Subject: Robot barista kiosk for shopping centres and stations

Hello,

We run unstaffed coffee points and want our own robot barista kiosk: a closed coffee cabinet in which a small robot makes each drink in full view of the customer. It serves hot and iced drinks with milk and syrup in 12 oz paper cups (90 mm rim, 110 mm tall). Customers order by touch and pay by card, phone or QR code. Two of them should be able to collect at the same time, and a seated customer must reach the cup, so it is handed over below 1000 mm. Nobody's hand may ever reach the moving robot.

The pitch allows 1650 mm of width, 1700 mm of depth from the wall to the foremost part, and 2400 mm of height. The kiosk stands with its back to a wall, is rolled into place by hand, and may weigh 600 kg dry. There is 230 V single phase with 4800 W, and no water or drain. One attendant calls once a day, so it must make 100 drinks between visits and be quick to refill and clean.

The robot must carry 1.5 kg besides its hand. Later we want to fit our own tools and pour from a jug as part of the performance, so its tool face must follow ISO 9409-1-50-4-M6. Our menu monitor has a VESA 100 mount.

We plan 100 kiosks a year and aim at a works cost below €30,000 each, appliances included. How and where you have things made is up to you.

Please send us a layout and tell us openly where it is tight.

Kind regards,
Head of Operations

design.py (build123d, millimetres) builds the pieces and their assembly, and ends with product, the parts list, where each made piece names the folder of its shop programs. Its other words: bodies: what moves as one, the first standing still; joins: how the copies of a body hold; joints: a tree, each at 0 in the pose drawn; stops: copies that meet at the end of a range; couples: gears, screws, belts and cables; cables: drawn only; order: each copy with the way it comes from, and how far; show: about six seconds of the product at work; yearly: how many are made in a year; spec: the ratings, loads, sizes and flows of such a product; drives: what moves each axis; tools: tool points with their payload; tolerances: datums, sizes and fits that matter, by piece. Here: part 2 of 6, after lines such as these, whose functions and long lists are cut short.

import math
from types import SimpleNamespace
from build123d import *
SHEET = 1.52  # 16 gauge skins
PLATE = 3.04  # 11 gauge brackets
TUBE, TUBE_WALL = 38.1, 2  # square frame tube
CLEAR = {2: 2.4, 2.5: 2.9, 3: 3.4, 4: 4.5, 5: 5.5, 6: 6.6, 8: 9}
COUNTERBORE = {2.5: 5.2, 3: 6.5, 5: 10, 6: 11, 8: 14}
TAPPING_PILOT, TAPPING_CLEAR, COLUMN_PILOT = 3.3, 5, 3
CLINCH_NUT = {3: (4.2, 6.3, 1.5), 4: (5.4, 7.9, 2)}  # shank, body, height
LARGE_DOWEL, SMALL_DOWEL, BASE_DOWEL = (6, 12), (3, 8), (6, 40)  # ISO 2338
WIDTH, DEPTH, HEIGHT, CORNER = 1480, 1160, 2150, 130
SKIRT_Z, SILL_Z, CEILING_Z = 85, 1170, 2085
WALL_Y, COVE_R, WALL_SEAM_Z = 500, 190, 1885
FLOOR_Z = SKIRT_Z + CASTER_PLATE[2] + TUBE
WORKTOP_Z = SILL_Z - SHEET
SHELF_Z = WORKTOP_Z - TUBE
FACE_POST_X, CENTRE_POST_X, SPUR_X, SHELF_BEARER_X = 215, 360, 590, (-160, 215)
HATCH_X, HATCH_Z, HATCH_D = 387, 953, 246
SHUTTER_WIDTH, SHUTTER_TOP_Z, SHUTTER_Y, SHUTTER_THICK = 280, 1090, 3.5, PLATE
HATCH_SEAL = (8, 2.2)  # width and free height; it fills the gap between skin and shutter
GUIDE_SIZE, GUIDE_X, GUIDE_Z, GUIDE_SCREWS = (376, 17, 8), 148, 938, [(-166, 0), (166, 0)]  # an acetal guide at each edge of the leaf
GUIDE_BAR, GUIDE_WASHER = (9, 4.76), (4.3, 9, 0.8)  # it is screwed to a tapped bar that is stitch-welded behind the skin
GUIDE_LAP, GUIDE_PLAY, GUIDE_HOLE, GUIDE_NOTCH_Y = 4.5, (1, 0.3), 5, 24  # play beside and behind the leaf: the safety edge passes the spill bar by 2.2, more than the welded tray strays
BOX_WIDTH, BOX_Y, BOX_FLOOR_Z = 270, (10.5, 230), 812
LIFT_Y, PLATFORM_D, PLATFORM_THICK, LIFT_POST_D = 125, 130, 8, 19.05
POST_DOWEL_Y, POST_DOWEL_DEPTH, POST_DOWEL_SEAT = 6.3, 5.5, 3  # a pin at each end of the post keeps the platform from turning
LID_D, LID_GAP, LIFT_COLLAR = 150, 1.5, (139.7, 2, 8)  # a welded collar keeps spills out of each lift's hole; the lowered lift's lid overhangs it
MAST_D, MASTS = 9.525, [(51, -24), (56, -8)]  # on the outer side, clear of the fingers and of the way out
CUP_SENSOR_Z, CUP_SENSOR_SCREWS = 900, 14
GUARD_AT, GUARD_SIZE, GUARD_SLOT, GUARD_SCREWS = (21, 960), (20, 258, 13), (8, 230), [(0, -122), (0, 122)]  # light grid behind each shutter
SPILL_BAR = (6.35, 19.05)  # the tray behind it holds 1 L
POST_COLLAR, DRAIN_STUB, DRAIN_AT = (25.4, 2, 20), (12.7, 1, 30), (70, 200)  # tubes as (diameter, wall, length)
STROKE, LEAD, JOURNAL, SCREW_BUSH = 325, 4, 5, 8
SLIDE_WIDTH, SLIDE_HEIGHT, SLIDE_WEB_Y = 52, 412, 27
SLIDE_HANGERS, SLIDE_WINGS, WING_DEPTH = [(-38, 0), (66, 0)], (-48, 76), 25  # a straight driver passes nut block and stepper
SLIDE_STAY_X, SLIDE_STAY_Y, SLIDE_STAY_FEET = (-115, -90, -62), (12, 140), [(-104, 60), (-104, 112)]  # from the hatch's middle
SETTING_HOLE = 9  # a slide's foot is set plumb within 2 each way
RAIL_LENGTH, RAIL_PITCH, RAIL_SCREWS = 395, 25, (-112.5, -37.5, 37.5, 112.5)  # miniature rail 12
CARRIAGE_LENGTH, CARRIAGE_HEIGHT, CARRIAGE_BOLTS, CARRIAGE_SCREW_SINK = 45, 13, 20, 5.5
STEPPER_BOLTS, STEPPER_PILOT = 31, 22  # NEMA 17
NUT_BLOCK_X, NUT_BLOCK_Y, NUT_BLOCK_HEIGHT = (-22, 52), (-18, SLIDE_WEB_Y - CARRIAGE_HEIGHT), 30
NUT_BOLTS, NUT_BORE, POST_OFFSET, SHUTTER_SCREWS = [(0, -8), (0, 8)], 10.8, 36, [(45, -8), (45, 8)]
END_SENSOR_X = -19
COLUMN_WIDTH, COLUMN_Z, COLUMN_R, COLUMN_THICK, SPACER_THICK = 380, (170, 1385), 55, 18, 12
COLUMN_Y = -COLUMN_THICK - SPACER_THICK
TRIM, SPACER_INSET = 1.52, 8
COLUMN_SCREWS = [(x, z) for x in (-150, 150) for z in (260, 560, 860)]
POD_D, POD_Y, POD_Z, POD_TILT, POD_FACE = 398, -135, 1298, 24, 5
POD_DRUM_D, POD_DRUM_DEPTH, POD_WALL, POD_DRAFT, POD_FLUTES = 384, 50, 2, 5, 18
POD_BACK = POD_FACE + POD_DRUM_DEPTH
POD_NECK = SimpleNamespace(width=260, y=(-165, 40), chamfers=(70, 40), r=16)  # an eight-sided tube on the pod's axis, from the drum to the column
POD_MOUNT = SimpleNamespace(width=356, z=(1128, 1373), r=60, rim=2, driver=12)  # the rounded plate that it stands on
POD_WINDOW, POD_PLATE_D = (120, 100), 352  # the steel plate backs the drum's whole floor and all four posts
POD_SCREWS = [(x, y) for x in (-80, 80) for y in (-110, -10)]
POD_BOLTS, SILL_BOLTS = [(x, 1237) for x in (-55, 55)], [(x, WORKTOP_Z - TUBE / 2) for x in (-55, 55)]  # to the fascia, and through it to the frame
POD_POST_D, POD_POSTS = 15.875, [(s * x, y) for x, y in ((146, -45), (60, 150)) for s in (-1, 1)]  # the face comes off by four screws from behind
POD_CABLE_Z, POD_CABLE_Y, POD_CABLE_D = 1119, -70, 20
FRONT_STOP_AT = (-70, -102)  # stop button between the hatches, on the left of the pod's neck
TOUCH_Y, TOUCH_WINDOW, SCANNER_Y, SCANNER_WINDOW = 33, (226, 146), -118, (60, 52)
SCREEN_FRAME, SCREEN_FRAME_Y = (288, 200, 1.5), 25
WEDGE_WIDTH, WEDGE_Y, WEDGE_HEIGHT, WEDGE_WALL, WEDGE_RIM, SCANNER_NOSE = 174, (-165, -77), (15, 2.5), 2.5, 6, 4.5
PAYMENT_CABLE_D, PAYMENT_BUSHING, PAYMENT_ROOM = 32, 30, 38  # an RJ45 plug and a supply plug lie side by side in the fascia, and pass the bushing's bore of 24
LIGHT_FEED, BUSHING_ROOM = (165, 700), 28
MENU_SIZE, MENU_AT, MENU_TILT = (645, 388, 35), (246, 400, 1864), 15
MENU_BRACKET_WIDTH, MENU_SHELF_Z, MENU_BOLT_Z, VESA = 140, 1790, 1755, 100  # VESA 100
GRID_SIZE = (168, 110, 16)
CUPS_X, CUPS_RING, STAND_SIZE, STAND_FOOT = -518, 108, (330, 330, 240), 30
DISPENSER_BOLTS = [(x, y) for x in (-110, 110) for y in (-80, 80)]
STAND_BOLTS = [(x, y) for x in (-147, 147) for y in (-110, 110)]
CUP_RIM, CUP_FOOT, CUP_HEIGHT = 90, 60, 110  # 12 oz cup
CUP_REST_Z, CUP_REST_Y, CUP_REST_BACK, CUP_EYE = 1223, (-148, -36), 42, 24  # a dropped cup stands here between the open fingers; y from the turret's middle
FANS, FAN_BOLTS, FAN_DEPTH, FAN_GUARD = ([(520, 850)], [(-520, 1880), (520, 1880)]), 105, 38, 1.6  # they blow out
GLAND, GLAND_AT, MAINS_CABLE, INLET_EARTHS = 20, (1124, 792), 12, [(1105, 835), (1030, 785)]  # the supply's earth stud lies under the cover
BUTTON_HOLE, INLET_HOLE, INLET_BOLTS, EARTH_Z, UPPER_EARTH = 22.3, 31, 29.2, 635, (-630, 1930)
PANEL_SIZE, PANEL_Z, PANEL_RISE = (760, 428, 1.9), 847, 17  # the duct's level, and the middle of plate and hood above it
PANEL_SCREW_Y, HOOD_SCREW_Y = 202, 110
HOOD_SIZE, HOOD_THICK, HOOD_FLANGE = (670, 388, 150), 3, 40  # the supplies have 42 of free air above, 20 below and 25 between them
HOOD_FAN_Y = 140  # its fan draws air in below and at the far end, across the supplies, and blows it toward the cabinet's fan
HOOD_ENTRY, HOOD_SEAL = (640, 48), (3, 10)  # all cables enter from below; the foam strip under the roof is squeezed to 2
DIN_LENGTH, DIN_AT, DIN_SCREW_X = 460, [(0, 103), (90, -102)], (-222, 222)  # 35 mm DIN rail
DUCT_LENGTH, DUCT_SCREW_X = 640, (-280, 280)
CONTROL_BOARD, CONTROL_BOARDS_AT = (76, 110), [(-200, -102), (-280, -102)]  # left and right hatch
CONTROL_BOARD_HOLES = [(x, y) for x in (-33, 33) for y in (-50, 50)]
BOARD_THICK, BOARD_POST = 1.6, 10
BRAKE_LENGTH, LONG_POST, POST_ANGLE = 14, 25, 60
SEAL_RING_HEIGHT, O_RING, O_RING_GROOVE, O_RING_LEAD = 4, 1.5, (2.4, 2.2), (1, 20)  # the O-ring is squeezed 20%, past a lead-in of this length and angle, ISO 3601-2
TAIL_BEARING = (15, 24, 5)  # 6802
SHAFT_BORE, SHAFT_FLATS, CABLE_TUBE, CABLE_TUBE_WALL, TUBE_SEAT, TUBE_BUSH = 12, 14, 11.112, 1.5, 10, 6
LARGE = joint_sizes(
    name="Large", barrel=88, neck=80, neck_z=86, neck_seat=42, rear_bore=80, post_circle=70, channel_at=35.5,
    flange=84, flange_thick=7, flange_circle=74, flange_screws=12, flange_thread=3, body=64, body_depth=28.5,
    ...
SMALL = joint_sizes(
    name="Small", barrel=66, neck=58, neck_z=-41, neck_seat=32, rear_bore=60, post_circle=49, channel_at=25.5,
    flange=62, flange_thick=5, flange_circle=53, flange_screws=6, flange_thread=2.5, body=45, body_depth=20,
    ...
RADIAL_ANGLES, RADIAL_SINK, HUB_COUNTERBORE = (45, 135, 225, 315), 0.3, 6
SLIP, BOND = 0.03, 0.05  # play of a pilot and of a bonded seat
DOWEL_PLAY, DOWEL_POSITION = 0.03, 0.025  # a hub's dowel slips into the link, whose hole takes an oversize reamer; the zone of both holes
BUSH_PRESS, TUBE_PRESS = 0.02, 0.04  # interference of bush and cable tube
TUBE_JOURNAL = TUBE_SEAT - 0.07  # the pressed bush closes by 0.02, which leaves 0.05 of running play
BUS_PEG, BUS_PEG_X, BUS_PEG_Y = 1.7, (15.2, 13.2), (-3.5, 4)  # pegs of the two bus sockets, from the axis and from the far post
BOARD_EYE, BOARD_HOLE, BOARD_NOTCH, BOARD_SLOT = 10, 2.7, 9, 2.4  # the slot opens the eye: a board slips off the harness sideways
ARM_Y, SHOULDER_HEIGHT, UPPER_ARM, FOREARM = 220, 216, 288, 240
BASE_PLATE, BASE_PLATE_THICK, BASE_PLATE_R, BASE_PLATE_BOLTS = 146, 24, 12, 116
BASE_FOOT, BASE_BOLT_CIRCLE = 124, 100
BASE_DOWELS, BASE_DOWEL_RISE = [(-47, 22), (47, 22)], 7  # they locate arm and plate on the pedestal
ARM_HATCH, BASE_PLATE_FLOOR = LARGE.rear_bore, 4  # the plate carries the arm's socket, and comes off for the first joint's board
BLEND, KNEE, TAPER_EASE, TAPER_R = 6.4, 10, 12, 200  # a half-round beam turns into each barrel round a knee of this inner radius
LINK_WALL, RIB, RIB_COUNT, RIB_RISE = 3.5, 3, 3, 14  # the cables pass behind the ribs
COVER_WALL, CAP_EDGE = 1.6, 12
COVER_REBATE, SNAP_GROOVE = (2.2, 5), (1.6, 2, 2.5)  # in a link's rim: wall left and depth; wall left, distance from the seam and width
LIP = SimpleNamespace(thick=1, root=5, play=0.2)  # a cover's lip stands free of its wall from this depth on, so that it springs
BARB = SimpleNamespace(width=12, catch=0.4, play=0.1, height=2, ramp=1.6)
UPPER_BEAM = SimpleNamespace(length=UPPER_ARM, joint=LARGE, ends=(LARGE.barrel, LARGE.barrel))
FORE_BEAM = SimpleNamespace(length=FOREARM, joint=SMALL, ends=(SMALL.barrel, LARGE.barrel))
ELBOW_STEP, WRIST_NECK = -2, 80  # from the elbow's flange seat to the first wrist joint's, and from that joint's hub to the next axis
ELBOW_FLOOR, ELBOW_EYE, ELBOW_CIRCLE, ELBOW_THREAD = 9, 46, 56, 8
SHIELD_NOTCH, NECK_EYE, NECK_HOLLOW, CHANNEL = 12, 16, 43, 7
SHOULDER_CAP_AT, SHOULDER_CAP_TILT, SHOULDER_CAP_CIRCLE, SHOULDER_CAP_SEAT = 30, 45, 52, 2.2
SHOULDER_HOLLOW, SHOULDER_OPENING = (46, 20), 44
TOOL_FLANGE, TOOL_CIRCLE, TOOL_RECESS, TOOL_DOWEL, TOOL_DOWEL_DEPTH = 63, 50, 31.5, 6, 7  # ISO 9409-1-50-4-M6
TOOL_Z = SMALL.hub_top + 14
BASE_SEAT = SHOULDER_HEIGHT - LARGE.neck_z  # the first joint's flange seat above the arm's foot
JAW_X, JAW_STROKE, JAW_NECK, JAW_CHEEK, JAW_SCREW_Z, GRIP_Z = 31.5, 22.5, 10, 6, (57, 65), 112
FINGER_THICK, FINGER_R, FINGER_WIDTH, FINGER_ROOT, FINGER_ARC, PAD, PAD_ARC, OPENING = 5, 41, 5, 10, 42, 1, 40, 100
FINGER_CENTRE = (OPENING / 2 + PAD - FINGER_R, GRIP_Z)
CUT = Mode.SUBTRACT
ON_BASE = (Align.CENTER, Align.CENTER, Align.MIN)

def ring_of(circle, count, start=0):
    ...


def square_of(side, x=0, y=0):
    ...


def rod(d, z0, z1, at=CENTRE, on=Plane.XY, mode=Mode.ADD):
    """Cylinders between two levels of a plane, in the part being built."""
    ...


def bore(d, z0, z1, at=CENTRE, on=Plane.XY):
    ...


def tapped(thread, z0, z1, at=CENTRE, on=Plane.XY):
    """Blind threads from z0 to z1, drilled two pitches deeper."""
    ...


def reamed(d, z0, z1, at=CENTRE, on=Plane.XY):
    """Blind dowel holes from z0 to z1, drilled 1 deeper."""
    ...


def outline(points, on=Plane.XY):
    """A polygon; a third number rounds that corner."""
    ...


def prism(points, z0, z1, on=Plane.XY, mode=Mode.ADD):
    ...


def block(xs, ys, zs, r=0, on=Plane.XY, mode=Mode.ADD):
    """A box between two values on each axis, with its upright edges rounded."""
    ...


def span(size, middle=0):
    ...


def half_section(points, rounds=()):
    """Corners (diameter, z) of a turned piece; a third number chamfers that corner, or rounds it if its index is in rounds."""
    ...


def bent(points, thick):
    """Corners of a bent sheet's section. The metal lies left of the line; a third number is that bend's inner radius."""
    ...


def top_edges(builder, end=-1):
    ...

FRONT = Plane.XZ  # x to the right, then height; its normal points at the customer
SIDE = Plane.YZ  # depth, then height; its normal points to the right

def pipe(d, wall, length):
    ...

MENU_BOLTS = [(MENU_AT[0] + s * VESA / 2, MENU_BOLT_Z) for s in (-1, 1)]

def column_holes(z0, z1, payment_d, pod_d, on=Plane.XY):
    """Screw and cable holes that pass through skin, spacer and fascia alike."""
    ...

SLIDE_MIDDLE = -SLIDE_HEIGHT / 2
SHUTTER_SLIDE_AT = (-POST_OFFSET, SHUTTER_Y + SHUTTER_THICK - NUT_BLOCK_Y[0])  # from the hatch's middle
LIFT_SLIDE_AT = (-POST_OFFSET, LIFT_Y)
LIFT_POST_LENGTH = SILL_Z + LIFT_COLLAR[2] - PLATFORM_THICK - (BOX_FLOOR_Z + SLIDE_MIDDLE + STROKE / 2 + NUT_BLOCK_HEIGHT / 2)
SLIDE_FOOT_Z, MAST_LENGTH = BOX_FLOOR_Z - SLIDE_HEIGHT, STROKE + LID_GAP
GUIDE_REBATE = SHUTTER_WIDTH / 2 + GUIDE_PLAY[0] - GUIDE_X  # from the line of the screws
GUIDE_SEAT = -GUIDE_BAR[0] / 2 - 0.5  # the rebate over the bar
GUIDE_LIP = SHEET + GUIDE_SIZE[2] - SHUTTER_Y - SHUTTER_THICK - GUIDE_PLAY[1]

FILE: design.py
def make_shutter_guide():
    (length, width, thick), edge = GUIDE_SIZE, SHUTTER_WIDTH / 2 - GUIDE_LAP - GUIDE_X
    with BuildPart() as guide:
        block(span(length), (edge, edge + width), (0, thick))
        block(span(length), (edge, GUIDE_REBATE), (GUIDE_LIP, thick), mode=CUT)
        block(span(length), (GUIDE_SEAT, edge + width), (thick - GUIDE_BAR[1], thick), mode=CUT)
        bore(GUIDE_HOLE, 0, thick, GUIDE_SCREWS)
    return guide.part


def make_guide_bar():
    width, thick = GUIDE_BAR
    with BuildPart() as bar:
        block(span(GUIDE_SIZE[0]), span(width), (0, thick))
        bore(4, 0, thick, GUIDE_SCREWS)
    return bar.part


def make_hatch_seal():
    return pipe(HATCH_D + 2 * HATCH_SEAL[0], *HATCH_SEAL)


def make_pickup_box():
    (left, right), (front, back) = span(BOX_WIDTH), BOX_Y
    with BuildPart() as box:
        prism(bent([(right, front), (right, back), (left, back), (left, front)], SHEET), BOX_FLOOR_Z + PLATE, WORKTOP_Z)
        block(span(WIDTH), (0, SHEET + TUBE), (SHELF_Z, SILL_Z), mode=CUT)
        bore(12, -back, -front, [(0, CUP_SENSOR_Z)], FRONT)
        bore(CLEAR[3], -back, -front, [(s * CUP_SENSOR_SCREWS, CUP_SENSOR_Z) for s in (-1, 1)], FRONT)
        block(*map(span, GUARD_SLOT, GUARD_AT), (left, right), 3, SIDE, CUT)
        bore(CLEAR[3], left, right, [(GUARD_AT[0] + y, GUARD_AT[1] + z) for y, z in GUARD_SCREWS], SIDE)
    return box.part


def make_pickup_floor():
    with BuildPart() as floor:
        block(span(BOX_WIDTH + 10), (BOX_Y[0], BOX_Y[1] + 5), (0, PLATE), 3)
        for s in (-1, 1):  # the guides pass here
            block((s * BOX_WIDTH / 2, s * BOX_WIDTH), (0, GUIDE_NOTCH_Y), (0, PLATE), mode=CUT)
        for (d, wall, _), at in ((POST_COLLAR, (0, LIFT_Y)), (DRAIN_STUB, DRAIN_AT)):
            bore(d - 2 * wall, 0, PLATE, [at])
    return floor.part


def make_spill_bar():
    with BuildPart() as bar:
        block(span(SPILL_BAR[1]), span(SPILL_BAR[0]), span(BOX_WIDTH - 2 * SHEET))
    return bar.part


def make_post_collar():
    return pipe(*POST_COLLAR)


def make_lift_collar():
    return pipe(*LIFT_COLLAR)


def make_drain_stub():
    return pipe(*DRAIN_STUB)


def make_slide_bracket():
    back = SLIDE_WEB_Y + PLATE
    with BuildPart() as bracket:
        prism(bent([(-21, -SLIDE_HEIGHT), (back, -SLIDE_HEIGHT), (back, 0), (-12, 0)], PLATE), *SLIDE_WINGS, SIDE)
        block((-BOX_WIDTH, -SLIDE_WIDTH / 2), (WING_DEPTH - SLIDE_HEIGHT, -WING_DEPTH), span(BOX_WIDTH), 5, FRONT, CUT)
        block((SLIDE_WIDTH / 2, BOX_WIDTH), (-2 * SLIDE_HEIGHT, -WING_DEPTH), span(BOX_WIDTH), 5, FRONT, CUT)
        block(span(LIFT_POST_D + 5, POST_OFFSET), (-back, LIFT_POST_D / 2 + 2.5), (-PLATE, 0), 8, mode=CUT)
        bore(7.5, 0, -PLATE, SLIDE_HANGERS)  # the slide's head is set within 0.5 each way
        bore(5, -SLIDE_HEIGHT, PLATE - SLIDE_HEIGHT, SLIDE_HANGERS[:1])
        bore(SCREW_BUSH + 0.15, 0, -PLATE)
        bore(STEPPER_PILOT + 0.4, -SLIDE_HEIGHT, PLATE - SLIDE_HEIGHT)
        bore(CLEAR[3], -SLIDE_HEIGHT, PLATE - SLIDE_HEIGHT, square_of(STEPPER_BOLTS))
        bore(3, -SLIDE_WEB_Y, -back, [(0, SLIDE_MIDDLE + z) for z in RAIL_SCREWS] + [(END_SENSOR_X, z) for z in span(STROKE, SLIDE_MIDDLE)], FRONT)
    return bracket.part


def make_slide_stay():
    """Holds the feet of a hatch's two slides from the floor; its thin flanges give in height only."""
    (toe, web, tip), low, high = SLIDE_STAY_X, FLOOR_Z + SHEET, SLIDE_FOOT_Z - SHEET
    with BuildPart() as stay:
        prism(bent([(toe, low), (web, low), (web, high), (tip, high)], SHEET), -SLIDE_STAY_Y[0], -SLIDE_STAY_Y[1], FRONT)
        bore(TAPPING_CLEAR, low, low + SHEET, SLIDE_STAY_FEET)
        bore(SETTING_HOLE, high, SLIDE_FOOT_Z, [(x + SLIDE_HANGERS[0][0], y) for x, y in (SHUTTER_SLIDE_AT, LIFT_SLIDE_AT)])
    return stay.part


def make_nut_block():
    (low, high), (front, back) = span(NUT_BLOCK_HEIGHT), NUT_BLOCK_Y
    with BuildPart() as nut_block:
        block(NUT_BLOCK_X, NUT_BLOCK_Y, (low, high), 2)
        bore(NUT_BORE, low, high)
        tapped(3, low, low + 8, NUT_BOLTS)
        bore(CLEAR[6], low, high, [(POST_OFFSET, 0)])
        reamed(SMALL_DOWEL[0], high, high - POST_DOWEL_SEAT, [(POST_OFFSET, POST_DOWEL_Y)])
        bore(CLEAR[3], -front, -back, square_of(CARRIAGE_BOLTS), FRONT)
        bore(COUNTERBORE[3], -front, -front - CARRIAGE_SCREW_SINK, square_of(CARRIAGE_BOLTS), FRONT)
        bore(CLEAR[3], -front, -back, SHUTTER_SCREWS, FRONT)
    return nut_block.part


def make_lift_post():
    with BuildPart() as post:
        rod(LIFT_POST_D, 0, LIFT_POST_LENGTH)
        tapped(6, 0, 14)
        tapped(6, LIFT_POST_LENGTH, LIFT_POST_LENGTH - 14)
        bore(SMALL_DOWEL[0], 0, POST_DOWEL_DEPTH, [(0, POST_DOWEL_Y)])
        bore(SMALL_DOWEL[0], LIFT_POST_LENGTH, LIFT_POST_LENGTH - POST_DOWEL_DEPTH, [(0, POST_DOWEL_Y)])
    return post.part


def platform_section():
    return half_section([(CLEAR[6], 0), (PLATFORM_D, 0, 0.5), (PLATFORM_D, PLATFORM_THICK, 1), (13.6, PLATFORM_THICK), (CLEAR[6], PLATFORM_THICK - 3.5)])


def make_lift_platform():
    with BuildPart() as platform:
        revolve(platform_section(), Axis.Z)
        bore(CLEAR[4], 0, PLATFORM_THICK, MASTS)
        bore(SMALL_DOWEL[0], 0, POST_DOWEL_SEAT, [(0, y) for y in span(2 * POST_DOWEL_Y)])
    return platform.part


def make_lift_mast():
    with BuildPart() as mast:
        rod(MAST_D, 0, MAST_LENGTH)
        tapped(4, 0, 11)
        tapped(4, MAST_LENGTH, MAST_LENGTH - 11)
    return mast.part


def make_lift_lid():
    with BuildPart() as lid:
        rod(LID_D, 0, PLATE)
        bore(CLEAR[4], 0, PLATE, MASTS)
    return lid.part


# ---- Column and pod
def column_outline(grow, top=COLUMN_Z[1], top_r=COLUMN_R):
    (left, right), low, r = span(COLUMN_WIDTH + 2 * grow), COLUMN_Z[0] - grow, COLUMN_R + grow
    return [(left, low, r), (right, low, r), (right, top, top_r), (left, top, top_r)]


def make_column_fascia():
    with BuildPart() as board:
        prism(column_outline(0), 0, COLUMN_THICK)
        column_holes(0, COLUMN_THICK, PAYMENT_CABLE_D, BUSHING_ROOM)
        bore(CLEAR[5], 0, COLUMN_THICK, POD_BOLTS + SILL_BOLTS)
        bore(COLUMN_PILOT, 0, 13, COLUMN_SCREWS)
    return board.part


def make_column_spacer():
    with BuildPart() as board:
        prism(column_outline(-SPACER_INSET, SILL_Z, 0), 0, SPACER_THICK)
        column_holes(0, SPACER_THICK, PAYMENT_ROOM, BUSHING_ROOM)
        block((LIGHT_FEED[0] - BUSHING_ROOM / 2, COLUMN_WIDTH), span(BUSHING_ROOM, LIGHT_FEED[1]), (0, SPACER_THICK), 10, mode=CUT)
        bore(CLEAR[5], 0, SPACER_THICK, SILL_BOLTS)
        bore(CLEAR[4], 0, SPACER_THICK, COLUMN_SCREWS)
    return board.part


def make_column_trim():
    with BuildPart() as band:
        prism(column_outline(TRIM, COLUMN_Z[1] + TRIM, COLUMN_R + TRIM), 0, COLUMN_THICK)
        prism(column_outline(0), 0, COLUMN_THICK, mode=CUT)
        block(span(1), span(10, COLUMN_Z[1]), (0, COLUMN_THICK), mode=CUT)  # butt joint behind the pod
    return band.part


def make_pod_face():
    with BuildPart() as face:
        rod(POD_D, -POD_FACE, 0)
        for y, (w, h) in ((TOUCH_Y, TOUCH_WINDOW), (SCANNER_Y, SCANNER_WINDOW)):
            block(span(w), span(h, y), (-POD_FACE, 0), 3, mode=CUT)
    return face.part


def make_pod_post():
    with BuildPart() as post:
        rod(POD_POST_D, 0, POD_DRUM_DEPTH - POD_WALL)
        tapped(4, 0, 12)
    return post.part


def pod_drum(inset):
    """The fluted drum, standing on its rim, with its faces set in."""
    height = POD_DRUM_DEPTH - inset
    r, lean, flute = POD_DRUM_D / 2 - inset, height * math.tan(math.radians(POD_DRAFT)), 30 + inset
    with BuildPart() as drum:
        Cone(r, r - lean, height, align=ON_BASE)
        fillet(top_edges(drum), 8 - inset)
        with PolarLocations(POD_DRUM_D / 2 + 24, POD_FLUTES, 180 / POD_FLUTES):
            Cone(flute, flute + lean, height, align=ON_BASE, mode=CUT)
        flutes = [f for f in drum.faces().filter_by(GeomType.CONE) if f.axis_of_rotation.position.length > r]
        fillet([e for f in flutes for e in f.edges() if (e @ 0.5).Z > 1], POD_WALL + 0.5 - inset)
    return drum.part


def make_screen_frame():
    w, h, thick = SCREEN_FRAME
    with BuildPart() as frame:
        block(span(w), span(h, SCREEN_FRAME_Y), (0, thick), 3)
        block(span(TOUCH_WINDOW[0]), span(TOUCH_WINDOW[1], TOUCH_Y), (0, thick), 3, mode=CUT)
    return frame.part


def make_scanner_wedge():
    (low, high), (thick, thin), (w, h) = WEDGE_Y, WEDGE_HEIGHT, SCANNER_WINDOW

    def section(y0, y1, under=0):
        return [(y0, 0), (y1, 0), *((y, thick - under - (thick - thin) * (y - low) / (high - low), 1) for y in (y1, y0))]
    with BuildPart() as wedge:
        prism(section(low, high), *span(WEDGE_WIDTH), SIDE)
        for s in (-1, 1):  # hollow beside the window
            prism(section(low + WEDGE_RIM, SCANNER_Y + h / 2, WEDGE_WALL), s * (w / 2 + WEDGE_WALL), s * (WEDGE_WIDTH / 2 - WEDGE_RIM), SIDE, CUT)
        block(span(w), span(h, SCANNER_Y), (0, thick), 3, mode=CUT)
    return wedge.part


def make_pod_shell():
    with BuildPart() as shell:
        add(pod_drum(0))
        rod(POD_D, 0, POD_WALL)
        add(pod_drum(POD_WALL), mode=CUT)
        bore(CLEAR[4], 0, POD_DRUM_DEPTH, POD_SCREWS + POD_POSTS)
        bore(POD_CABLE_D, 0, POD_DRUM_DEPTH, [(0, POD_CABLE_Y)])
    return shell.part


POD = Pos(0, POD_Y, POD_Z) * Rot(90 - POD_TILT, 0, 0)  # the middle of the pod's face
FASCIA = FRONT.offset(-COLUMN_Y)
MOUNT_IN_POD = Plane(POD.inverse() * FASCIA.offset(PLATE).location)  # the face of the mount, which the neck is mitred to


def neck_corners(inset=0):
    """The neck's section, from its lower right corner round by the top."""
    x, low, high = POD_NECK.width / 2 - inset, POD_NECK.y[0] + inset, POD_NECK.y[1] - inset
    under, over = (c - inset * (2 - math.sqrt(2)) for c in POD_NECK.chamfers)
    right = [(x - under, low), (x, low + under), (x, high - over), (x - over, high)]
    return [(s * u, v, POD_NECK.r - inset) for s in (1, -1) for u, v in right[::s]]


def make_pod_plate():
    levels = -POD_BACK - PLATE, -POD_BACK
    with BuildPart() as plate:
        rod(POD_PLATE_D, *levels)
        block(span(POD_WINDOW[0]), span(POD_WINDOW[1], POD_CABLE_Y), levels, 15, mode=CUT)
        bore(CLEAR[4], *levels, POD_SCREWS + POD_POSTS)
    return plate.part


def make_pod_neck():
    """The mitred edge is cut square, so the lower walls meet the mount with their inner face, and the upper ones with their outer."""
    waist = Plane.ZX.offset(POD_NECK.y[1] - 2 * POD_NECK.chamfers[1])
    with BuildPart() as neck:
        for inset, half, growth in ((SHEET, Keep.BOTTOM, SHEET), (0, Keep.TOP, -SHEET)):
            with BuildPart(mode=Mode.PRIVATE) as form:
                prism(neck_corners(inset), -POD_D, -POD_BACK - PLATE)
                split(bisect_by=MOUNT_IN_POD)
                split(bisect_by=waist, keep=half)
            thicken([f for f in form.faces() if abs(f.normal_at().Z) < 0.01 and abs(f.center().Y - waist.origin.Y) > 1], growth)
        block(span(0.5), span(10, POD_NECK.y[1]), (-POD_D, 0), mode=CUT)  # weld gap
        bore(BUTTON_HOLE, -POD_D, 0, [FRONT_STOP_AT], SIDE)
    return neck.part


def make_pod_mount():
    """A rounded plate on the fascia, with a tongue under the foot of the neck."""
    (low, high), half, r, tilt = POD_MOUNT.z, POD_MOUNT.width / 2, POD_MOUNT.r, math.radians(POD_TILT)
    fall = (COLUMN_Y - PLATE - POD_Y) * math.tan(tilt)
    with BuildPart() as mount:
        block((-half, half), (low, high), (0, PLATE), r)
        prism([(x, POD_Z - fall + y / math.cos(tilt), corner) for x, y, corner in neck_corners(-POD_MOUNT.rim)], 0, PLATE)
        bore(CLEAR[5], 0, PLATE, POD_BOLTS + SILL_BOLTS)
        bore(POD_CABLE_D, 0, PLATE, [(0, POD_CABLE_Z)])
        bore(POD_MOUNT.driver, 0, PLATE, [(x, POD_Z - fall + y / math.cos(tilt)) for x, y in POD_POSTS[:2]])  # for the driver of the face's lower screws
    return mount.part


# ---- Brackets inside
MENU = Pos(*MENU_AT) * Rot(90 + MENU_TILT, 0, 0)  # the middle of the menu screen's face


def make_menu_bracket():
    back = Plane(MENU * Pos(0, 0, -MENU_SIZE[2]))
    tip = back.from_local_coords((0, VESA / 2 + 15, 0))
    knee_y = tip.Y + (tip.Z - MENU_SHELF_Z) * math.tan(math.radians(MENU_TILT))
    with BuildPart() as bracket:
        line = [(tip.Y, tip.Z), (knee_y, MENU_SHELF_Z), (WALL_Y - PLATE, MENU_SHELF_Z), (WALL_Y - PLATE, MENU_BOLT_Z - 40)]
        prism(bent(line, PLATE), *span(MENU_BRACKET_WIDTH, MENU_AT[0]), SIDE)
        bore(CLEAR[4], 1, -PLATE - 1, square_of(VESA), back)
        bore(CLEAR[6], -WALL_Y, PLATE - WALL_Y, MENU_BOLTS, FRONT)
    return bracket.part


def make_dispenser_stand():
    (left, right), height = span(STAND_SIZE[0]), STAND_SIZE[2]
    with BuildPart() as stand:
        line = [(right - STAND_FOOT, 0), (right, 0), (right, height), (left, height), (left, 0), (left + STAND_FOOT, 0)]
        prism(bent(line, PLATE), *span(STAND_SIZE[1]), FRONT)
        bore(CLEAR[6], 0, PLATE, STAND_BOLTS)
        bore(CLEAR[6], height - PLATE, height, DISPENSER_BOLTS)
        bore(CUP_RIM + 12, height - PLATE, height, [(0, -CUPS_RING)])
    return stand.part


def make_cup_rest():
    (front, back), width = CUP_REST_Y, STAND_SIZE[0] - 2 * PLATE
    with BuildPart() as rest:
        prism(bent([(back, CUP_REST_BACK), (back, 0), (front, 0)], SHEET), *span(width), SIDE)
        bore(12, -back, -back - SHEET, [(0, CUP_EYE)], FRONT)
        bore(CLEAR[3], -back, -back - SHEET, [(s * CUP_SENSOR_SCREWS, CUP_EYE) for s in (-1, 1)], FRONT)
        bore(20, -SHEET, 0, [(x, y) for x, y in DISPENSER_BOLTS if y < 0])  # for the driver of the dispenser's screws
    return rest.part


def make_cup_grid():
    (left, right), height = span(GRID_SIZE[1]), GRID_SIZE[2]
    with BuildPart() as grid:
        prism(bent([(right, 0), (right, height), (left, height), (left, 0)], SHEET), *span(GRID_SIZE[0]), SIDE)
        with BuildSketch(Plane.XY.offset(height)), GridLocations(14, 0, 11, 1):
            SlotOverall(80, 5, rotation=90)
        extrude(amount=-SHEET, mode=CUT)
    return grid.part

DIN_SCREWS = [(x + u, y) for x, y in DIN_AT for u in DIN_SCREW_X]
DUCT_SCREWS = [(x, 0) for x in DUCT_SCREW_X]
BOARD_POSTS = [(u + x, v + y) for u, v in CONTROL_BOARDS_AT for x, y in CONTROL_BOARD_HOLES]
PANEL_SCREWS, HOOD_SCREWS = ([(i * CENTRE_POST_X, PANEL_RISE + k * y) for i in (-1, 1) for k in (-1, 1)] for y in (PANEL_SCREW_Y, HOOD_SCREW_Y))
HOOD_FAN = Plane((-HOOD_SIZE[0] / 2, HOOD_FAN_Y, HOOD_SIZE[2] / 2), x_dir=(0, 1, 0), z_dir=(1, 0, 0))


def make_electrical_plate():
    w, h, t = PANEL_SIZE
    with BuildPart() as plate:
        block(span(w), span(h, PANEL_RISE), (-t, 0), 8)
        bore(TAPPING_CLEAR, -t, 0, PANEL_SCREWS + HOOD_SCREWS)
        bore(CLINCH_NUT[4][0], -t, 0, DIN_SCREWS + DUCT_SCREWS)
        bore(CLINCH_NUT[3][0], -t, 0, BOARD_POSTS)
    return plate.part


def make_electrical_hood():
    (left, right), top = span(HOOD_SIZE[0]), HOOD_SIZE[2]
    with BuildPart() as hood:
        corners = [(x, z, 2 * HOOD_THICK) for x, z in ((left, 0), (left, top), (right, top), (right, 0))]
        prism(bent([(left - HOOD_FLANGE, 0), *corners, (right + HOOD_FLANGE, 0)], HOOD_THICK), *span(HOOD_SIZE[1], -PANEL_RISE), FRONT)
        bore(CLEAR[5], 0, HOOD_THICK, HOOD_SCREWS)
        bore(CLEAR[4], 0, -HOOD_THICK, square_of(FAN_BOLTS), HOOD_FAN)
        with BuildSketch(HOOD_FAN), GridLocations(11, 0, 9, 1):  # the fan's grille, and its like at the far end
            SlotOverall(94, 7, rotation=90)
        extrude(amount=WIDTH, both=True, mode=CUT)
    return hood.part


def hood_end(gap):
    """An end wall that is cemented into the hood, that far off the plate."""
    (left, right), top = span(HOOD_SIZE[0]), HOOD_SIZE[2]
    prism([(left, gap), (right, gap), (right, top, 2 * HOOD_THICK), (left, top, 2 * HOOD_THICK)], 0, HOOD_THICK)


def make_hood_roof():
    with BuildPart() as roof:
        hood_end(HOOD_SEAL[0] - 1)
    return roof.part


def make_hood_floor():
    with BuildPart() as floor:
        hood_end(1)
        block(span(HOOD_ENTRY[0]), span(2 * HOOD_ENTRY[1]), (0, HOOD_THICK), 5, mode=CUT)
    return floor.part


def make_foam_strip(length, thick, width):
    with BuildPart() as strip:
        block(span(length), span(width), (0, thick))
    return strip.part


def make_hatch_board():
    with BuildPart() as board:
        block(span(CONTROL_BOARD[0]), span(CONTROL_BOARD[1]), (0, BOARD_THICK))
        bore(3.2, 0, BOARD_THICK, CONTROL_BOARD_HOLES)
    return board.part


# ---- Arm links
def flange_holes(j):
    return ring_of(j.flange_circle, j.flange_screws)


def post_holes(j):
    return ring_of(j.post_circle, 3, POST_ANGLE)


def brake_holes(j):
    return ring_of(j.brake - 8, 2, 90)


def radial_planes(j, joint=Location()):
    """Planes on the joint's axis whose normals run out along the four screws that hold a neck on its hub."""
    return [Plane(joint * Rot(0, 0, a) * Pos(0, 0, j.radial_z) * Rot(0, 90, 0)) for a in RADIAL_ANGLES]


def neck_joint(j, seat=None):
    """Where the joint lies whose hub plugs into a housing's side neck."""
    return Plane(((seat or j.neck_seat) + j.hub_top, 0, j.neck_z), x_dir=(0, 0, j.neck_z), z_dir=(-1, 0, 0)).location


def seat_corners(j):
    """The seats of reducer, O-ring, stator and end shield, as (diameter, z); they step down from the front, to be bored in one set-up."""
    groove, stator = j.body + O_RING_GROOVE[0], j.motor + BOND
    mouth = groove + 2 * O_RING_LEAD[0] * math.tan(math.radians(O_RING_LEAD[1]))
    return [(j.skirt_bore, j.skirt_z), (j.skirt_bore, 0), (mouth, 0), (groove, -O_RING_LEAD[0]), (groove, -O_RING_GROOVE[1]),
            (j.body, -O_RING_GROOVE[1], 0.3), (j.body, -j.body_depth - 1), (stator, -j.body_depth - 1, 0.3), (stator, j.stack_end),
            (j.waist, j.stack_end), (j.waist, j.shield_z), (j.rear_bore, j.shield_z)]


def seat_threads(j, joint):
    tapped(j.flange_thread, 0, -6.5, flange_holes(j), Plane(joint))
    tapped(2.5, j.shield_z, j.shield_z + 6.5, post_holes(j), Plane(joint))


def drive_seat(j, joint=Location()):
    """Cuts a drive's seats and threads into a barrel."""
    section = half_section([(0, j.skirt_z), *seat_corners(j), (j.rear_bore, j.back_z), (0, j.back_z)])
    revolve(joint * section, Axis(joint), mode=CUT)
    seat_threads(j, joint)


def hub_socket(j, joint):
    """Cuts the bore that slips over a joint's hub, and the hole of the dowel that clocks it."""
    mouth = [(0, j.mouth_z), (j.hub + 1, j.mouth_z), (j.hub, j.mouth_z + 0.5), (j.hub, j.hub_top), (0, j.hub_top)]
    revolve(joint * half_section(mouth), Axis(joint), mode=CUT)
    reamed(j.dowel[0] + DOWEL_PLAY, j.hub_top, j.hub_top + j.dowel[1] / 2 + 0.5, j.dowel_at, Plane(joint))


def neck_screw_holes(j, outside, joint):
    """Cuts the countersunk holes of the four screws that hold a neck on its hub."""
    head, hole = 1.12 * j.radial_thread + RADIAL_SINK, CLEAR[j.radial_thread] / 2
    for plane in radial_planes(j, joint):
        bore(2 * hole, j.hub / 2 - 1, outside / 2, on=plane)
        with Locations(plane.location * Pos(0, 0, outside / 2 - head + hole)):
            Cone(hole, head + 0.2, head + 0.2 - hole, align=ON_BASE, mode=CUT)


BASE_JOINT = Pos(0, 0, BASE_SEAT)


def base_section():
    seats = [(d, BASE_SEAT + z, *edge) for d, z, *edge in seat_corners(LARGE)]
    return half_section([(LARGE.rear_bore, 0, 0.5), (BASE_FOOT, 0, 0.5), (BASE_FOOT, 16, 3), (LARGE.barrel, 16, 14),
                         (LARGE.barrel, BASE_SEAT + LARGE.skirt_z), *seats], rounds=(2, 3))


def make_arm_base():
    with BuildPart() as base:
        revolve(base_section(), Axis.Z)
        seat_threads(LARGE, BASE_JOINT)
        tapped(6, 0, 11, ring_of(BASE_BOLT_CIRCLE, 4))
        bore(BASE_DOWEL[0], 0, BASE_DOWEL_RISE + 0.5, BASE_DOWELS)
    return base.part


def make_base_plate():
    with BuildPart() as plate:
        block(span(BASE_PLATE), span(BASE_PLATE), (0, BASE_PLATE_THICK), BASE_PLATE_R)
        chamfer(top_edges(plate), 1)
        bore(ARM_HATCH, BASE_PLATE_FLOOR, BASE_PLATE_THICK)
        bore(GLAND + 0.5, 0, BASE_PLATE_FLOOR)
        bore(CLEAR[8], 0, BASE_PLATE_THICK, square_of(BASE_PLATE_BOLTS))
        bore(COUNTERBORE[8], BASE_PLATE_THICK - 9, BASE_PLATE_THICK, square_of(BASE_PLATE_BOLTS))
        bore(CLEAR[6], 0, BASE_PLATE_THICK, ring_of(BASE_BOLT_CIRCLE, 4))
        bore(COUNTERBORE[6], 0, 8, ring_of(BASE_BOLT_CIRCLE, 4))
        bore(BASE_DOWEL[0], 0, BASE_PLATE_THICK, BASE_DOWELS)
    return plate.part


def neck_mouth(j, seat):
    return seat + j.hub_top - j.mouth_z


def side_neck(housing, j, seat):
    """Blends a neck for another joint's hub into a barrel."""
    rod(j.neck, 0, neck_mouth(j, seat) - SEAL_RING_HEIGHT, [(0, j.neck_z)], SIDE)
    fillet([e for e in housing.edges() if e.geom_type != GeomType.LINE and 0 < (e @ 0.5).X < j.barrel / 2 + 1
            and abs(math.hypot((e @ 0.5).Y, (e @ 0.5).Z - j.neck_z) - j.neck / 2) < 0.01], BLEND)


def neck_end(j, seat, outside):
    """The seal ring's track, and the socket and screw holes for the hub."""
    rod(j.track, neck_mouth(j, seat) - SEAL_RING_HEIGHT, neck_mouth(j, seat), [(0, j.neck_z)], SIDE)
    hub_socket(j, neck_joint(j, seat))
    neck_screw_holes(j, outside, neck_joint(j, seat))


SHOULDER_CAP = Pos(0, 0, LARGE.neck_z) * Rot(0, -SHOULDER_CAP_TILT, 0) * Pos(0, 0, SHOULDER_CAP_AT)
SHOULDER_CAP_SCREWS = ring_of(SHOULDER_CAP_CIRCLE, 3, POST_ANGLE)


def shoulder_body():
    j, r = LARGE, LARGE.barrel / 2
    with BuildPart() as body:
        with BuildSketch(Plane.XZ):
            with BuildLine():
                Polyline((0, j.neck_z + r), (0, j.mouth_z), (-j.track / 2, j.mouth_z), (-j.track / 2, j.collar_z), (-r, j.collar_z), (-r, j.neck_z))
                CenterArc((0, j.neck_z), r, 90, 90)
            make_face()
        revolve(axis=Axis.Z)
        side_neck(body, j, j.neck_seat)
    return body.part


def make_shoulder_housing():
    """A domed knuckle between the hubs of the first two joints."""
    j, lid = LARGE, Plane(SHOULDER_CAP)
    with BuildPart() as housing:
        add(shoulder_body())
        neck_end(j, j.neck_seat, j.neck)
        hub_socket(j, Location())
        neck_screw_holes(j, j.barrel, Location())
        split(bisect_by=lid, keep=Keep.BOTTOM)
        bore(SHOULDER_HOLLOW[0], j.hub_top, j.neck_z + SHOULDER_HOLLOW[1])
        bore(SHOULDER_OPENING, 0, j.neck_seat, [(0, j.neck_z)], SIDE)
        bore(SHOULDER_OPENING, 0, -SHOULDER_CAP_AT, on=lid)
        tapped(2.5, 0, -6, SHOULDER_CAP_SCREWS, lid)
    return housing.part


def make_shoulder_cap():
    r = LARGE.barrel / 2
    with BuildPart() as cap:
        with Locations((0, 0, -SHOULDER_CAP_AT)):
            Sphere(r)
        split(bisect_by=Plane.XY)
        bore(SHOULDER_OPENING, 0, 4)
        bore(CLEAR[2.5], 0, r, SHOULDER_CAP_SCREWS)
        bore(COUNTERBORE[2.5], SHOULDER_CAP_SEAT, r, SHOULDER_CAP_SCREWS)
    return cap.part


def barrel_outline(inset=0):
    with BuildSketch() as shape:
        Circle(SMALL.barrel / 2 - inset)
    return shape.sketch


def cover_seat(shape, j):
    """Cuts the rebate and the groove that a cover's barbs snap into, from the rim's outline at any inset."""
    extrude(Pos(0, 0, j.back_z) * shape(COVER_REBATE[0]), COVER_REBATE[1], mode=CUT)
    extrude(Pos(0, 0, j.back_z + SNAP_GROOVE[1]) * shape(SNAP_GROOVE[0]), SNAP_GROOVE[2], mode=CUT)


NECK_AXIS = Pos(0, 0, SMALL.neck_z) * Rot(0, 90, 0)


def wrist_body(seat):
    """A barrel for one joint's drive, with a neck at right angles for the hub of the joint before; the long neck flares to a barrel's size."""
    j = SMALL
    with BuildPart() as body:
        rod(j.barrel, j.back_z, j.skirt_z, on=Plane.XY.rotated((0, 0, 180)))
        side_neck(body, j, seat)
        if seat == WRIST_NECK:
            start, collar = j.barrel / 2 + KNEE, neck_mouth(j, seat) - SEAL_RING_HEIGHT
            flare = [(0, start), (j.neck, start), (j.barrel, seat - KNEE / 2, j.barrel), (j.barrel, collar), (0, collar)]
            revolve(NECK_AXIS * half_section(flare, rounds=(2,)), Axis(NECK_AXIS))
    return body.part


def wrist_housing(seat, outside):
    j = SMALL
    with BuildPart() as housing:
        add(wrist_body(seat))
        neck_end(j, seat, outside)
        cover_seat(barrel_outline, j)
        drive_seat(j)
        bore(CHANNEL, j.shield_z, j.neck_z, [(j.channel_at, 0)])  # cable way past the stator
        bore(NECK_EYE, j.channel_at - CHANNEL / 2 - 0.5, seat, [(0, j.neck_z)], SIDE)
    return housing.part


def neck_hollow():
    """The section of the long neck's cored room; a rib carries the dowel's hole."""
    with BuildSketch() as room:
        Circle(NECK_HOLLOW / 2)
        with Locations(*[(x, -y) for x, y in SMALL.dowel_at]):
            Circle(1.5 * SMALL.dowel[0], mode=CUT)
        fillet(room.vertices().filter_by(lambda v: v.Y > 0), RIB)
    return NECK_AXIS * Pos(0, 0, SMALL.neck_seat + RIB) * room.sketch


def make_wrist_neck_housing():
    with BuildPart() as housing:
        add(wrist_housing(WRIST_NECK, SMALL.barrel))
        extrude(neck_hollow(), WRIST_NECK, mode=CUT)
    return housing.part


def make_wrist_housing():
    return wrist_housing(SMALL.neck_seat, SMALL.neck)


def beam_flank(beam, start, end, inset=0):
    """One side of a link between two places along it, as corners: as wide as each barrel, with an eased taper between."""
    near, far = (d / 2 for d in beam.ends)
    taper = [(near + KNEE + TAPER_EASE, near - inset, TAPER_R), (beam.length - far - KNEE - TAPER_EASE, far - inset, TAPER_R)]
    return [(start, near - inset), *(taper if near != far else []), (end, far - inset)]


def link_outline(beam, inset=0):
    flank = beam_flank(beam, 0, beam.length, inset)
    with BuildSketch() as shape:
        add(outline([(x, -y, *r) for x, y, *r in flank] + flank[::-1]))
        for x, d in zip((0, beam.length), beam.ends):
            with Locations(Pos(x, 0) * Rot(0, 0, 180 if x else 0)):
                Circle(d / 2 - inset)
    return shape.sketch


def half_round(beam, start, end, inset=0):
    """The beam's section, flat toward the cover, along its flank."""
    seam = Plane.XY.offset(beam.joint.back_z)
    revolve(outline([(start, 0), *beam_flank(beam, start, end, inset), (end, 0)], seam), Axis(seam.origin, seam.x_dir), 180)


def barrel_and_knee(d, height):
    """A barrel on the seam, whose inner half turns through a quarter circle into the beam's section."""
    r, reach = d / 2, d / 2 + KNEE
    with BuildPart() as end:
        with BuildSketch(Plane.XY.offset(reach)):
            Circle(r)
            split(bisect_by=Plane.YZ)
        revolve(axis=Axis((reach, 0, reach), (0, -1, 0)), revolution_arc=90)
        with BuildSketch(FRONT):
            Rectangle(reach, reach, align=Align.MIN)
            with Locations((reach, reach)):
                Circle(reach, mode=CUT)
        extrude(amount=r, both=True)
        for level, side in ((0, Keep.BOTTOM), (reach, Keep.TOP)):
            with BuildSketch(Plane.XY.offset(level)):
                Circle(r)
                split(bisect_by=Plane.YZ, keep=side)
            extrude(amount=height - level)
    return end.part


def link_body(beam, tops):
    back_z = beam.joint.back_z
    with BuildPart() as body:
        half_round(beam, beam.ends[0] / 2 + KNEE, beam.length - beam.ends[1] / 2 - KNEE)
        for x, d, top in zip((0, beam.length), beam.ends, tops):
            add(Pos(x, 0, back_z) * Rot(0, 0, 180 if x else 0) * barrel_and_knee(d, top - back_z))
    return body.part


def link_hollow(beam, floors):
    """The room inside a beam: open toward the cover, with ribs across it, and up to each barrel's floor."""
    back_z, rooms = beam.joint.back_z, (beam.joint.rear_bore, LARGE.rear_bore)
    first, last = rooms[0] / 2, beam.length - rooms[1] / 2
    with BuildPart() as hollow:
        half_round(beam, KNEE, beam.length - KNEE, LINK_WALL)
        for x, d, floor in zip((0, beam.length), rooms, floors):
            bore(d + 2, floor, 0, [(x, 0)])
        for k in range(1, RIB_COUNT + 1):
            block(span(RIB, first + k * (last - first) / (RIB_COUNT + 1)), span(LARGE.barrel), (back_z + RIB_RISE, 0), mode=CUT)
    return hollow.part


ELBOW_IN_UPPER_ARM = Pos(UPPER_ARM, 0, 0) * Rot(0, 0, 180)
ELBOW_IN_FOREARM = Pos(FOREARM, 0, ELBOW_STEP) * Rot(0, 180, 0)
ELBOW_MOUTH_Z, ELBOW_FLOOR_Z = ELBOW_STEP - LARGE.mouth_z, ELBOW_STEP - LARGE.hub_top - ELBOW_FLOOR
ELBOW_SCREWS = ring_of(ELBOW_CIRCLE, 6)


def make_upper_arm():
    with BuildPart() as link:
        add(link_body(UPPER_BEAM, (LARGE.skirt_z, LARGE.skirt_z)))
        cover_seat(lambda inset: link_outline(UPPER_BEAM, inset), LARGE)
        add(link_hollow(UPPER_BEAM, (LARGE.shield_z, LARGE.shield_z)), mode=CUT)
        for joint in (Location(), ELBOW_IN_UPPER_ARM):
            drive_seat(LARGE, joint)
    return link.part


def make_forearm():
    elbow = [(FOREARM, 0)]
    with BuildPart() as link:
        add(link_body(FORE_BEAM, (SMALL.skirt_z, ELBOW_MOUTH_Z - SEAL_RING_HEIGHT)))
        rod(LARGE.track, ELBOW_MOUTH_Z - SEAL_RING_HEIGHT, ELBOW_MOUTH_Z, elbow)
        cover_seat(lambda inset: link_outline(FORE_BEAM, inset), SMALL)
        add(link_hollow(FORE_BEAM, (SMALL.shield_z, ELBOW_FLOOR_Z)), mode=CUT)
        drive_seat(SMALL)
        hub_socket(LARGE, ELBOW_IN_FOREARM)
        bore(LARGE.rear_bore, SMALL.back_z, ELBOW_FLOOR_Z, elbow)
        bore(ELBOW_EYE, ELBOW_FLOOR_Z, ELBOW_MOUTH_Z, elbow)
        bore(CLEAR[4], LARGE.hub_top, LARGE.hub_top + ELBOW_FLOOR, ELBOW_SCREWS, Plane(ELBOW_IN_FOREARM))
        bore(LARGE.dowel[0] + DOWEL_PLAY, LARGE.hub_top, LARGE.hub_top + ELBOW_FLOOR, LARGE.dowel_at, Plane(ELBOW_IN_FOREARM))
    return link.part


def cover(shape, j, edge, barbs):
    """A crowned cover from its outline at any inset; its lip snaps into the link by a barb at each of these places on the rim."""
    outer, barb_z = COVER_REBATE[0] + LIP.play, j.back_z + SNAP_GROOVE[1] + BARB.play
    inside = shape(outer + LIP.thick)
    with BuildPart() as lid:
        extrude(Pos(0, 0, j.crown_z) * shape(0), j.cover_height)
        fillet(top_edges(lid, 0), edge)
        with BuildPart(mode=CUT) as room:
            extrude(Pos(0, 0, j.crown_z + COVER_WALL) * shape(COVER_WALL), j.cover_height)
            fillet(top_edges(room, 0), edge - COVER_WALL)
            extrude(Pos(0, 0, j.crown_z) * (shape(0) - inside), j.cover_height - LIP.root, mode=CUT)
        extrude(Pos(0, 0, j.back_z - LIP.root) * (shape(outer) - inside), barb_z + BARB.height - j.back_z + LIP.root)
        with BuildPart() as catches:
            extrude(Pos(0, 0, barb_z) * shape(COVER_REBATE[0] - BARB.catch), BARB.height)
            chamfer(top_edges(catches), BARB.ramp / 2, BARB.ramp, reference=catches.faces().sort_by(Axis.Z)[-1])
            with BuildSketch(Plane.XY.offset(barb_z)):
                with Locations(*barbs):
                    Rectangle(BARB.width, BARB.width)
                add(inside, mode=CUT)
            extrude(amount=BARB.height, mode=Mode.INTERSECT)
    return lid.part


def link_cover(beam):
    """It has a barb at each end, and one on each side of each knee."""
    barbs = []
    for x, d, inward in zip((0, beam.length), beam.ends, (1, -1)):
        barbs += [Pos(x - inward * d / 2, 0)] + [Pos(x + inward * d / 2, y) for y in span(d)]
    return cover(lambda inset: link_outline(beam, inset), beam.joint, beam.joint.cover_edge, barbs)


def make_wrist_cap():
    return cover(barrel_outline, SMALL, CAP_EDGE, [Rot(0, 0, a) * Pos(SMALL.barrel / 2, 0) for a in RADIAL_ANGLES])


def make_upper_arm_cover():
    return link_cover(UPPER_BEAM)


def make_forearm_cover():
    return link_cover(FORE_BEAM)


def tool_flange_section():
    j = SMALL
    return half_section([(j.hub, j.mouth_z, 0.5), (j.track, j.mouth_z, 0.5), (j.track, j.collar_z), (TOOL_FLANGE, j.collar_z, 0.5), (TOOL_FLANGE, TOOL_Z, 0.5),
                         (TOOL_RECESS, TOOL_Z, 0.5), (TOOL_RECESS, TOOL_Z - 4), (18, TOOL_Z - 4), (18, j.hub_top), (j.hub, j.hub_top)])


TOOL_BOLTS = ring_of(TOOL_CIRCLE, 4, 45)
TOOL_DOWEL_AT = [(0, TOOL_CIRCLE / 2)]


def make_tool_flange():
    with BuildPart() as flange:
        revolve(tool_flange_section(), Axis.Z)
        hub_socket(SMALL, Location())
        neck_screw_holes(SMALL, TOOL_FLANGE, Location())
        tapped(6, TOOL_Z, TOOL_Z - 9.5, TOOL_BOLTS)
        bore(TOOL_DOWEL, TOOL_Z, TOOL_Z - TOOL_DOWEL_DEPTH, TOOL_DOWEL_AT)
        bore(TOOL_DOWEL - 0.2, TOOL_Z, TOOL_Z - TOOL_DOWEL_DEPTH - 1, TOOL_DOWEL_AT)
    return flange.part


def finger_arc(inner, outer, half_angle):
    with BuildSketch() as arc:
        with Locations(FINGER_CENTRE):
            Circle(outer)
            Circle(inner, mode=CUT)
        x, y = FINGER_CENTRE
        rise = 2 * outer * math.tan(math.radians(half_angle))
        add(outline([(x, y), (x + 2 * outer, y - rise), (x + 2 * outer, y + rise)]), mode=Mode.INTERSECT)
    return arc.sketch


def make_finger():
    middle, root_angle = FINGER_R + FINGER_WIDTH / 2, -60
    with BuildPart() as finger:
        with BuildSketch() as shape:
            with BuildLine(mode=Mode.PRIVATE):
                path = CenterArc(FINGER_CENTRE, middle, root_angle, FINGER_ARC - root_angle)
            SlotArc(path, FINGER_WIDTH)
            left, right = span(FINGER_ROOT, JAW_X)
            root = JAW_SCREW_Z[0] - 5
            add(outline([(left, root, 2), (right, root, 2), (right, GRIP_Z), (left, GRIP_Z)]))
            with Locations(FINGER_CENTRE):
                Circle(FINGER_R, mode=CUT)
            crotch = GRIP_Z - math.sqrt((FINGER_R + FINGER_WIDTH) ** 2 - (right - FINGER_CENTRE[0]) ** 2)
            fillet(shape.vertices().sort_by_distance((right, crotch, 0))[0], 10)
        extrude(amount=FINGER_THICK, dir=(0, 0, 1))
        bore(CLEAR[3], 0, FINGER_THICK, [(JAW_X, z) for z in JAW_SCREW_Z])
    return finger.part


def make_finger_pad():
    with BuildPart() as pad:
        extrude(finger_arc(FINGER_R - PAD, FINGER_R, PAD_ARC), FINGER_THICK)
    return pad.part


# ---- Made parts of a joint, in two sizes
def hub_section(j):
    relief, lip_z = j.shaft + 3, j.output_z - 0.8
    return half_section([(TUBE_SEAT, j.output_z + 1.5), (relief, j.output_z + 1.5), (relief, j.output_z), (j.output + SLIP, j.output_z),
                         (j.output + SLIP, lip_z), (j.hub - SLIP, lip_z, 0.3), (j.hub - SLIP, j.hub_top, 0.8), (TUBE_SEAT, j.hub_top)])


def output_hub(j):
    screws = ring_of(j.output_circle, j.output_screws)
    with BuildPart() as hub:
        revolve(hub_section(j), Axis.Z)
        bore(CLEAR[3], j.output_z, j.hub_top, screws)
        bore(HUB_COUNTERBORE, j.hub_top - 4, j.hub_top, screws)
        reamed(j.dowel[0], j.hub_top, j.hub_top - j.dowel[1] / 2, j.dowel_at)
        for plane in radial_planes(j):
            tapped(j.radial_thread, j.hub / 2, j.hub / 2 - j.radial_depth, on=plane)
    return hub.part


def rotor_shaft_section(j):
    collar, seat, journal = j.input + 5, j.rotor_bore - SLIP, TAIL_BEARING[0] + 0.01
    screw_z = j.input_z - j.input_grip
    if j.rotor_bore > j.input_circle:  # the screws pass inside the rotor
        middle = [(collar, j.rotor_z, 0.3), (seat, j.rotor_z), (seat, screw_z, 0.5), (17, screw_z), (17, j.bearing_z)]
    else:
        middle = [(collar, screw_z, 0.3), (19, screw_z), (19, j.rotor_z), (seat, j.rotor_z), (seat, j.bearing_z, 0.3)]
    return half_section([(j.input + SLIP, j.input_z + 2.5, 0.3), (collar, j.input_z + 2.5, 0.3), *middle, (journal, j.bearing_z),
                         (journal, j.tail_z, 0.3), (SHAFT_BORE, j.tail_z), (SHAFT_BORE, j.input_z), (j.input + SLIP, j.input_z)])


def rotor_shaft(j):
    with BuildPart() as shaft:
        revolve(rotor_shaft_section(j), Axis.Z)
        bore(CLEAR[j.input_thread], j.input_z, j.input_z - j.input_grip, ring_of(j.input_circle, j.input_screws))
        for s in (-1, 1):  # two flats drive the brake disc
            block((s * SHAFT_FLATS / 2, s * SHAFT_FLATS), span(SHAFT_FLATS), (j.tail_z, j.brake_z), mode=CUT)
    return shaft.part


def shield_section(j):
    seat, width = TAIL_BEARING[1] + 0.01, TAIL_BEARING[2] + 0.5  # H7: the outer ring floats, as the reducer locates the shaft
    front_z, rim = j.bearing_z + 0.5, j.rear_bore - 1
    return half_section([(seat, front_z, 0.3), (j.waist - SLIP, front_z, 0.5), (j.waist - SLIP, j.shield_z), (rim, j.shield_z, 0.3), (rim, j.post_z, 0.3),
                         (j.brake, j.post_z), (j.brake, j.brake_z, 0.3), (seat - 3, j.brake_z), (seat - 3, j.bearing_z - width), (seat, j.bearing_z - width)])


def shield_notch(j):
    with BuildSketch() as notch:
        with Locations((j.motor / 2 - 5 + j.barrel / 4, 0)):
            SlotOverall(j.barrel / 2, SHIELD_NOTCH)
    return notch.sketch


def end_shield(j):
    with BuildPart() as shield:
        revolve(shield_section(j), Axis.Z)
        bore(CLEAR[2.5], j.post_z, j.shield_z, post_holes(j))
        bore(2.5, j.brake_z, 0, brake_holes(j))
        extrude(shield_notch(j), j.brake_z, mode=CUT)  # for the motor's leads and the bus cable
    return shield.part


def seal_ring_section(j):
    """A gap seal that lies loose between a barrel's skirt and the next link's shoulder."""
    top, spigot = j.skirt_z + SEAL_RING_HEIGHT, j.skirt_bore - 0.2
    return half_section([(j.neck + 0.4, j.skirt_z - 3), (spigot, j.skirt_z - 3, 0.4), (spigot, j.skirt_z), (j.barrel, j.skirt_z),
                         (j.barrel, top, 0.8), (j.track + 0.5, top, 0.4), (j.track + 0.5, j.skirt_z), (j.neck + 0.4, j.skirt_z)])


def seal_ring(j):
    with BuildPart() as ring:
        revolve(seal_ring_section(j), Axis.Z)
    return ring.part


def tube_ends(j):
    """The turned ends as (diameter, end, shoulder): one is pressed into the hub, the other runs in the rotor shaft's bush."""
    return (TUBE_SEAT + TUBE_PRESS, j.hub_top + 1, j.output_z + 1.5), (TUBE_JOURNAL, j.tube_z, j.tail_z + TUBE_BUSH + 2)


def cable_tube(j):
    (seat, top, seat_z), (journal, tail, journal_z) = tube_ends(j)
    way = CABLE_TUBE - 2 * CABLE_TUBE_WALL
    with BuildPart() as tube:
        revolve(half_section([(way, tail), (journal, tail, 0.3), (journal, journal_z), (CABLE_TUBE, journal_z),
                              (CABLE_TUBE, seat_z), (seat, seat_z), (seat, top, 0.3), (way, top)]), Axis.Z)
    return tube.part


def driver_board(j):
    with BuildPart() as board:
        rod(j.board, 0, BOARD_THICK)
        bore(BOARD_EYE, 0, BOARD_THICK)
        bore(BOARD_HOLE, 0, BOARD_THICK, post_holes(j))
        bore(BUS_PEG, 0, BOARD_THICK, [(x, y) for x in (BUS_PEG_X[0], BUS_PEG_X[1] - j.post_circle / 2) for y in BUS_PEG_Y])
        bore(BOARD_NOTCH, 0, BOARD_THICK, [(j.channel_at, 0)])
        block((j.channel_at, j.board), span(BOARD_NOTCH), (0, BOARD_THICK), mode=CUT)
        block(span(BOARD_SLOT), (0, j.board), (0, BOARD_THICK), mode=CUT)
    return board.part


def make_large_output_hub():
    with BuildPart() as hub:
        add(output_hub(LARGE))
        tapped(4, LARGE.hub_top, LARGE.hub_top - ELBOW_THREAD, ELBOW_SCREWS)
    return hub.part


def make_small_output_hub():
    return output_hub(SMALL)


def make_large_rotor_shaft():
    return rotor_shaft(LARGE)


def make_small_rotor_shaft():
    return rotor_shaft(SMALL)


def make_large_end_shield():
    return end_shield(LARGE)


def make_small_end_shield():
    return end_shield(SMALL)


def make_large_seal_ring():
    return seal_ring(LARGE)


def make_small_seal_ring():
    return seal_ring(SMALL)


def make_large_cable_tube():
    return cable_tube(LARGE)


def make_small_cable_tube():
    return cable_tube(SMALL)


def make_large_driver_board():
    return driver_board(LARGE)


def make_small_driver_board():
    return driver_board(SMALL)


# ---- Bought parts of a joint
def make_reducer_case(j):
    with BuildPart() as case:
        rod(j.body, -j.body_depth, j.output_z - 1)
        chamfer(case.edges().filter_by(GeomType.CIRCLE), 0.8)
        rod(j.flange, 0, j.flange_thick)
        bore(j.flange_thread + 0.5, 0, j.flange_thick, flange_holes(j))
        bore(j.output + 0.9, 2, j.output_z)  # the output turns in here, on its crossed rollers
        bore(j.shaft + 0.9, -j.body_depth, 2)
    return case.part


def make_reducer_output(j):
    with BuildPart() as disc:
        rod(j.output, 2.3, j.output_z)
        chamfer(disc.edges().filter_by(GeomType.CIRCLE), 0.5)
        bore(3, j.output_z - 4.5, j.output_z, ring_of(j.output_circle, j.output_screws))
        bore(j.shaft + 5, j.output_z - 1, j.output_z)  # seat of the shaft's lip seal
        bore(j.shaft + 0.9, 0, j.output_z)
    return disc.part


def make_wave_generator(j):
    with BuildPart() as shaft:
        rod(j.shaft, j.input_z, j.output_z + 1)
        rod(j.input, j.input_z, -j.body_depth - 0.4)
        chamfer(top_edges(shaft, 0), 0.4)
        bore(j.input_thread, j.input_z, j.input_z + 4.5, ring_of(j.input_circle, j.input_screws))
        bore(j.bore, j.input_z, j.output_z + 1)
    return shaft.part


def make_stator(j):
    low = j.stack_end
    with BuildPart() as stator:
        rod(j.motor - 3.6, low - j.winding, j.stack_z + j.winding)
        bore(j.stator_bore + 2.6, low - j.winding, j.stack_z + j.winding)
        with Locations((0, 0, low + j.stack / 2)), PolarLocations(j.motor / 2 - 5, j.coils, 180 / j.coils):
            Box(12, 0.9, 3 * j.stack, mode=CUT)  # between the coils
        revolve(half_section([(j.stator_bore, low), (j.motor, low), (j.motor, j.stack_z), (j.stator_bore, j.stack_z)]), Axis.Z)
    return stator.part


def ring(inner, outer, z0, z1, edge=0.3):
    with BuildPart() as part:
        revolve(half_section([(inner, z0, edge), (outer, z0, edge), (outer, z1, edge), (inner, z1, edge)]), Axis.Z)
    return part.part
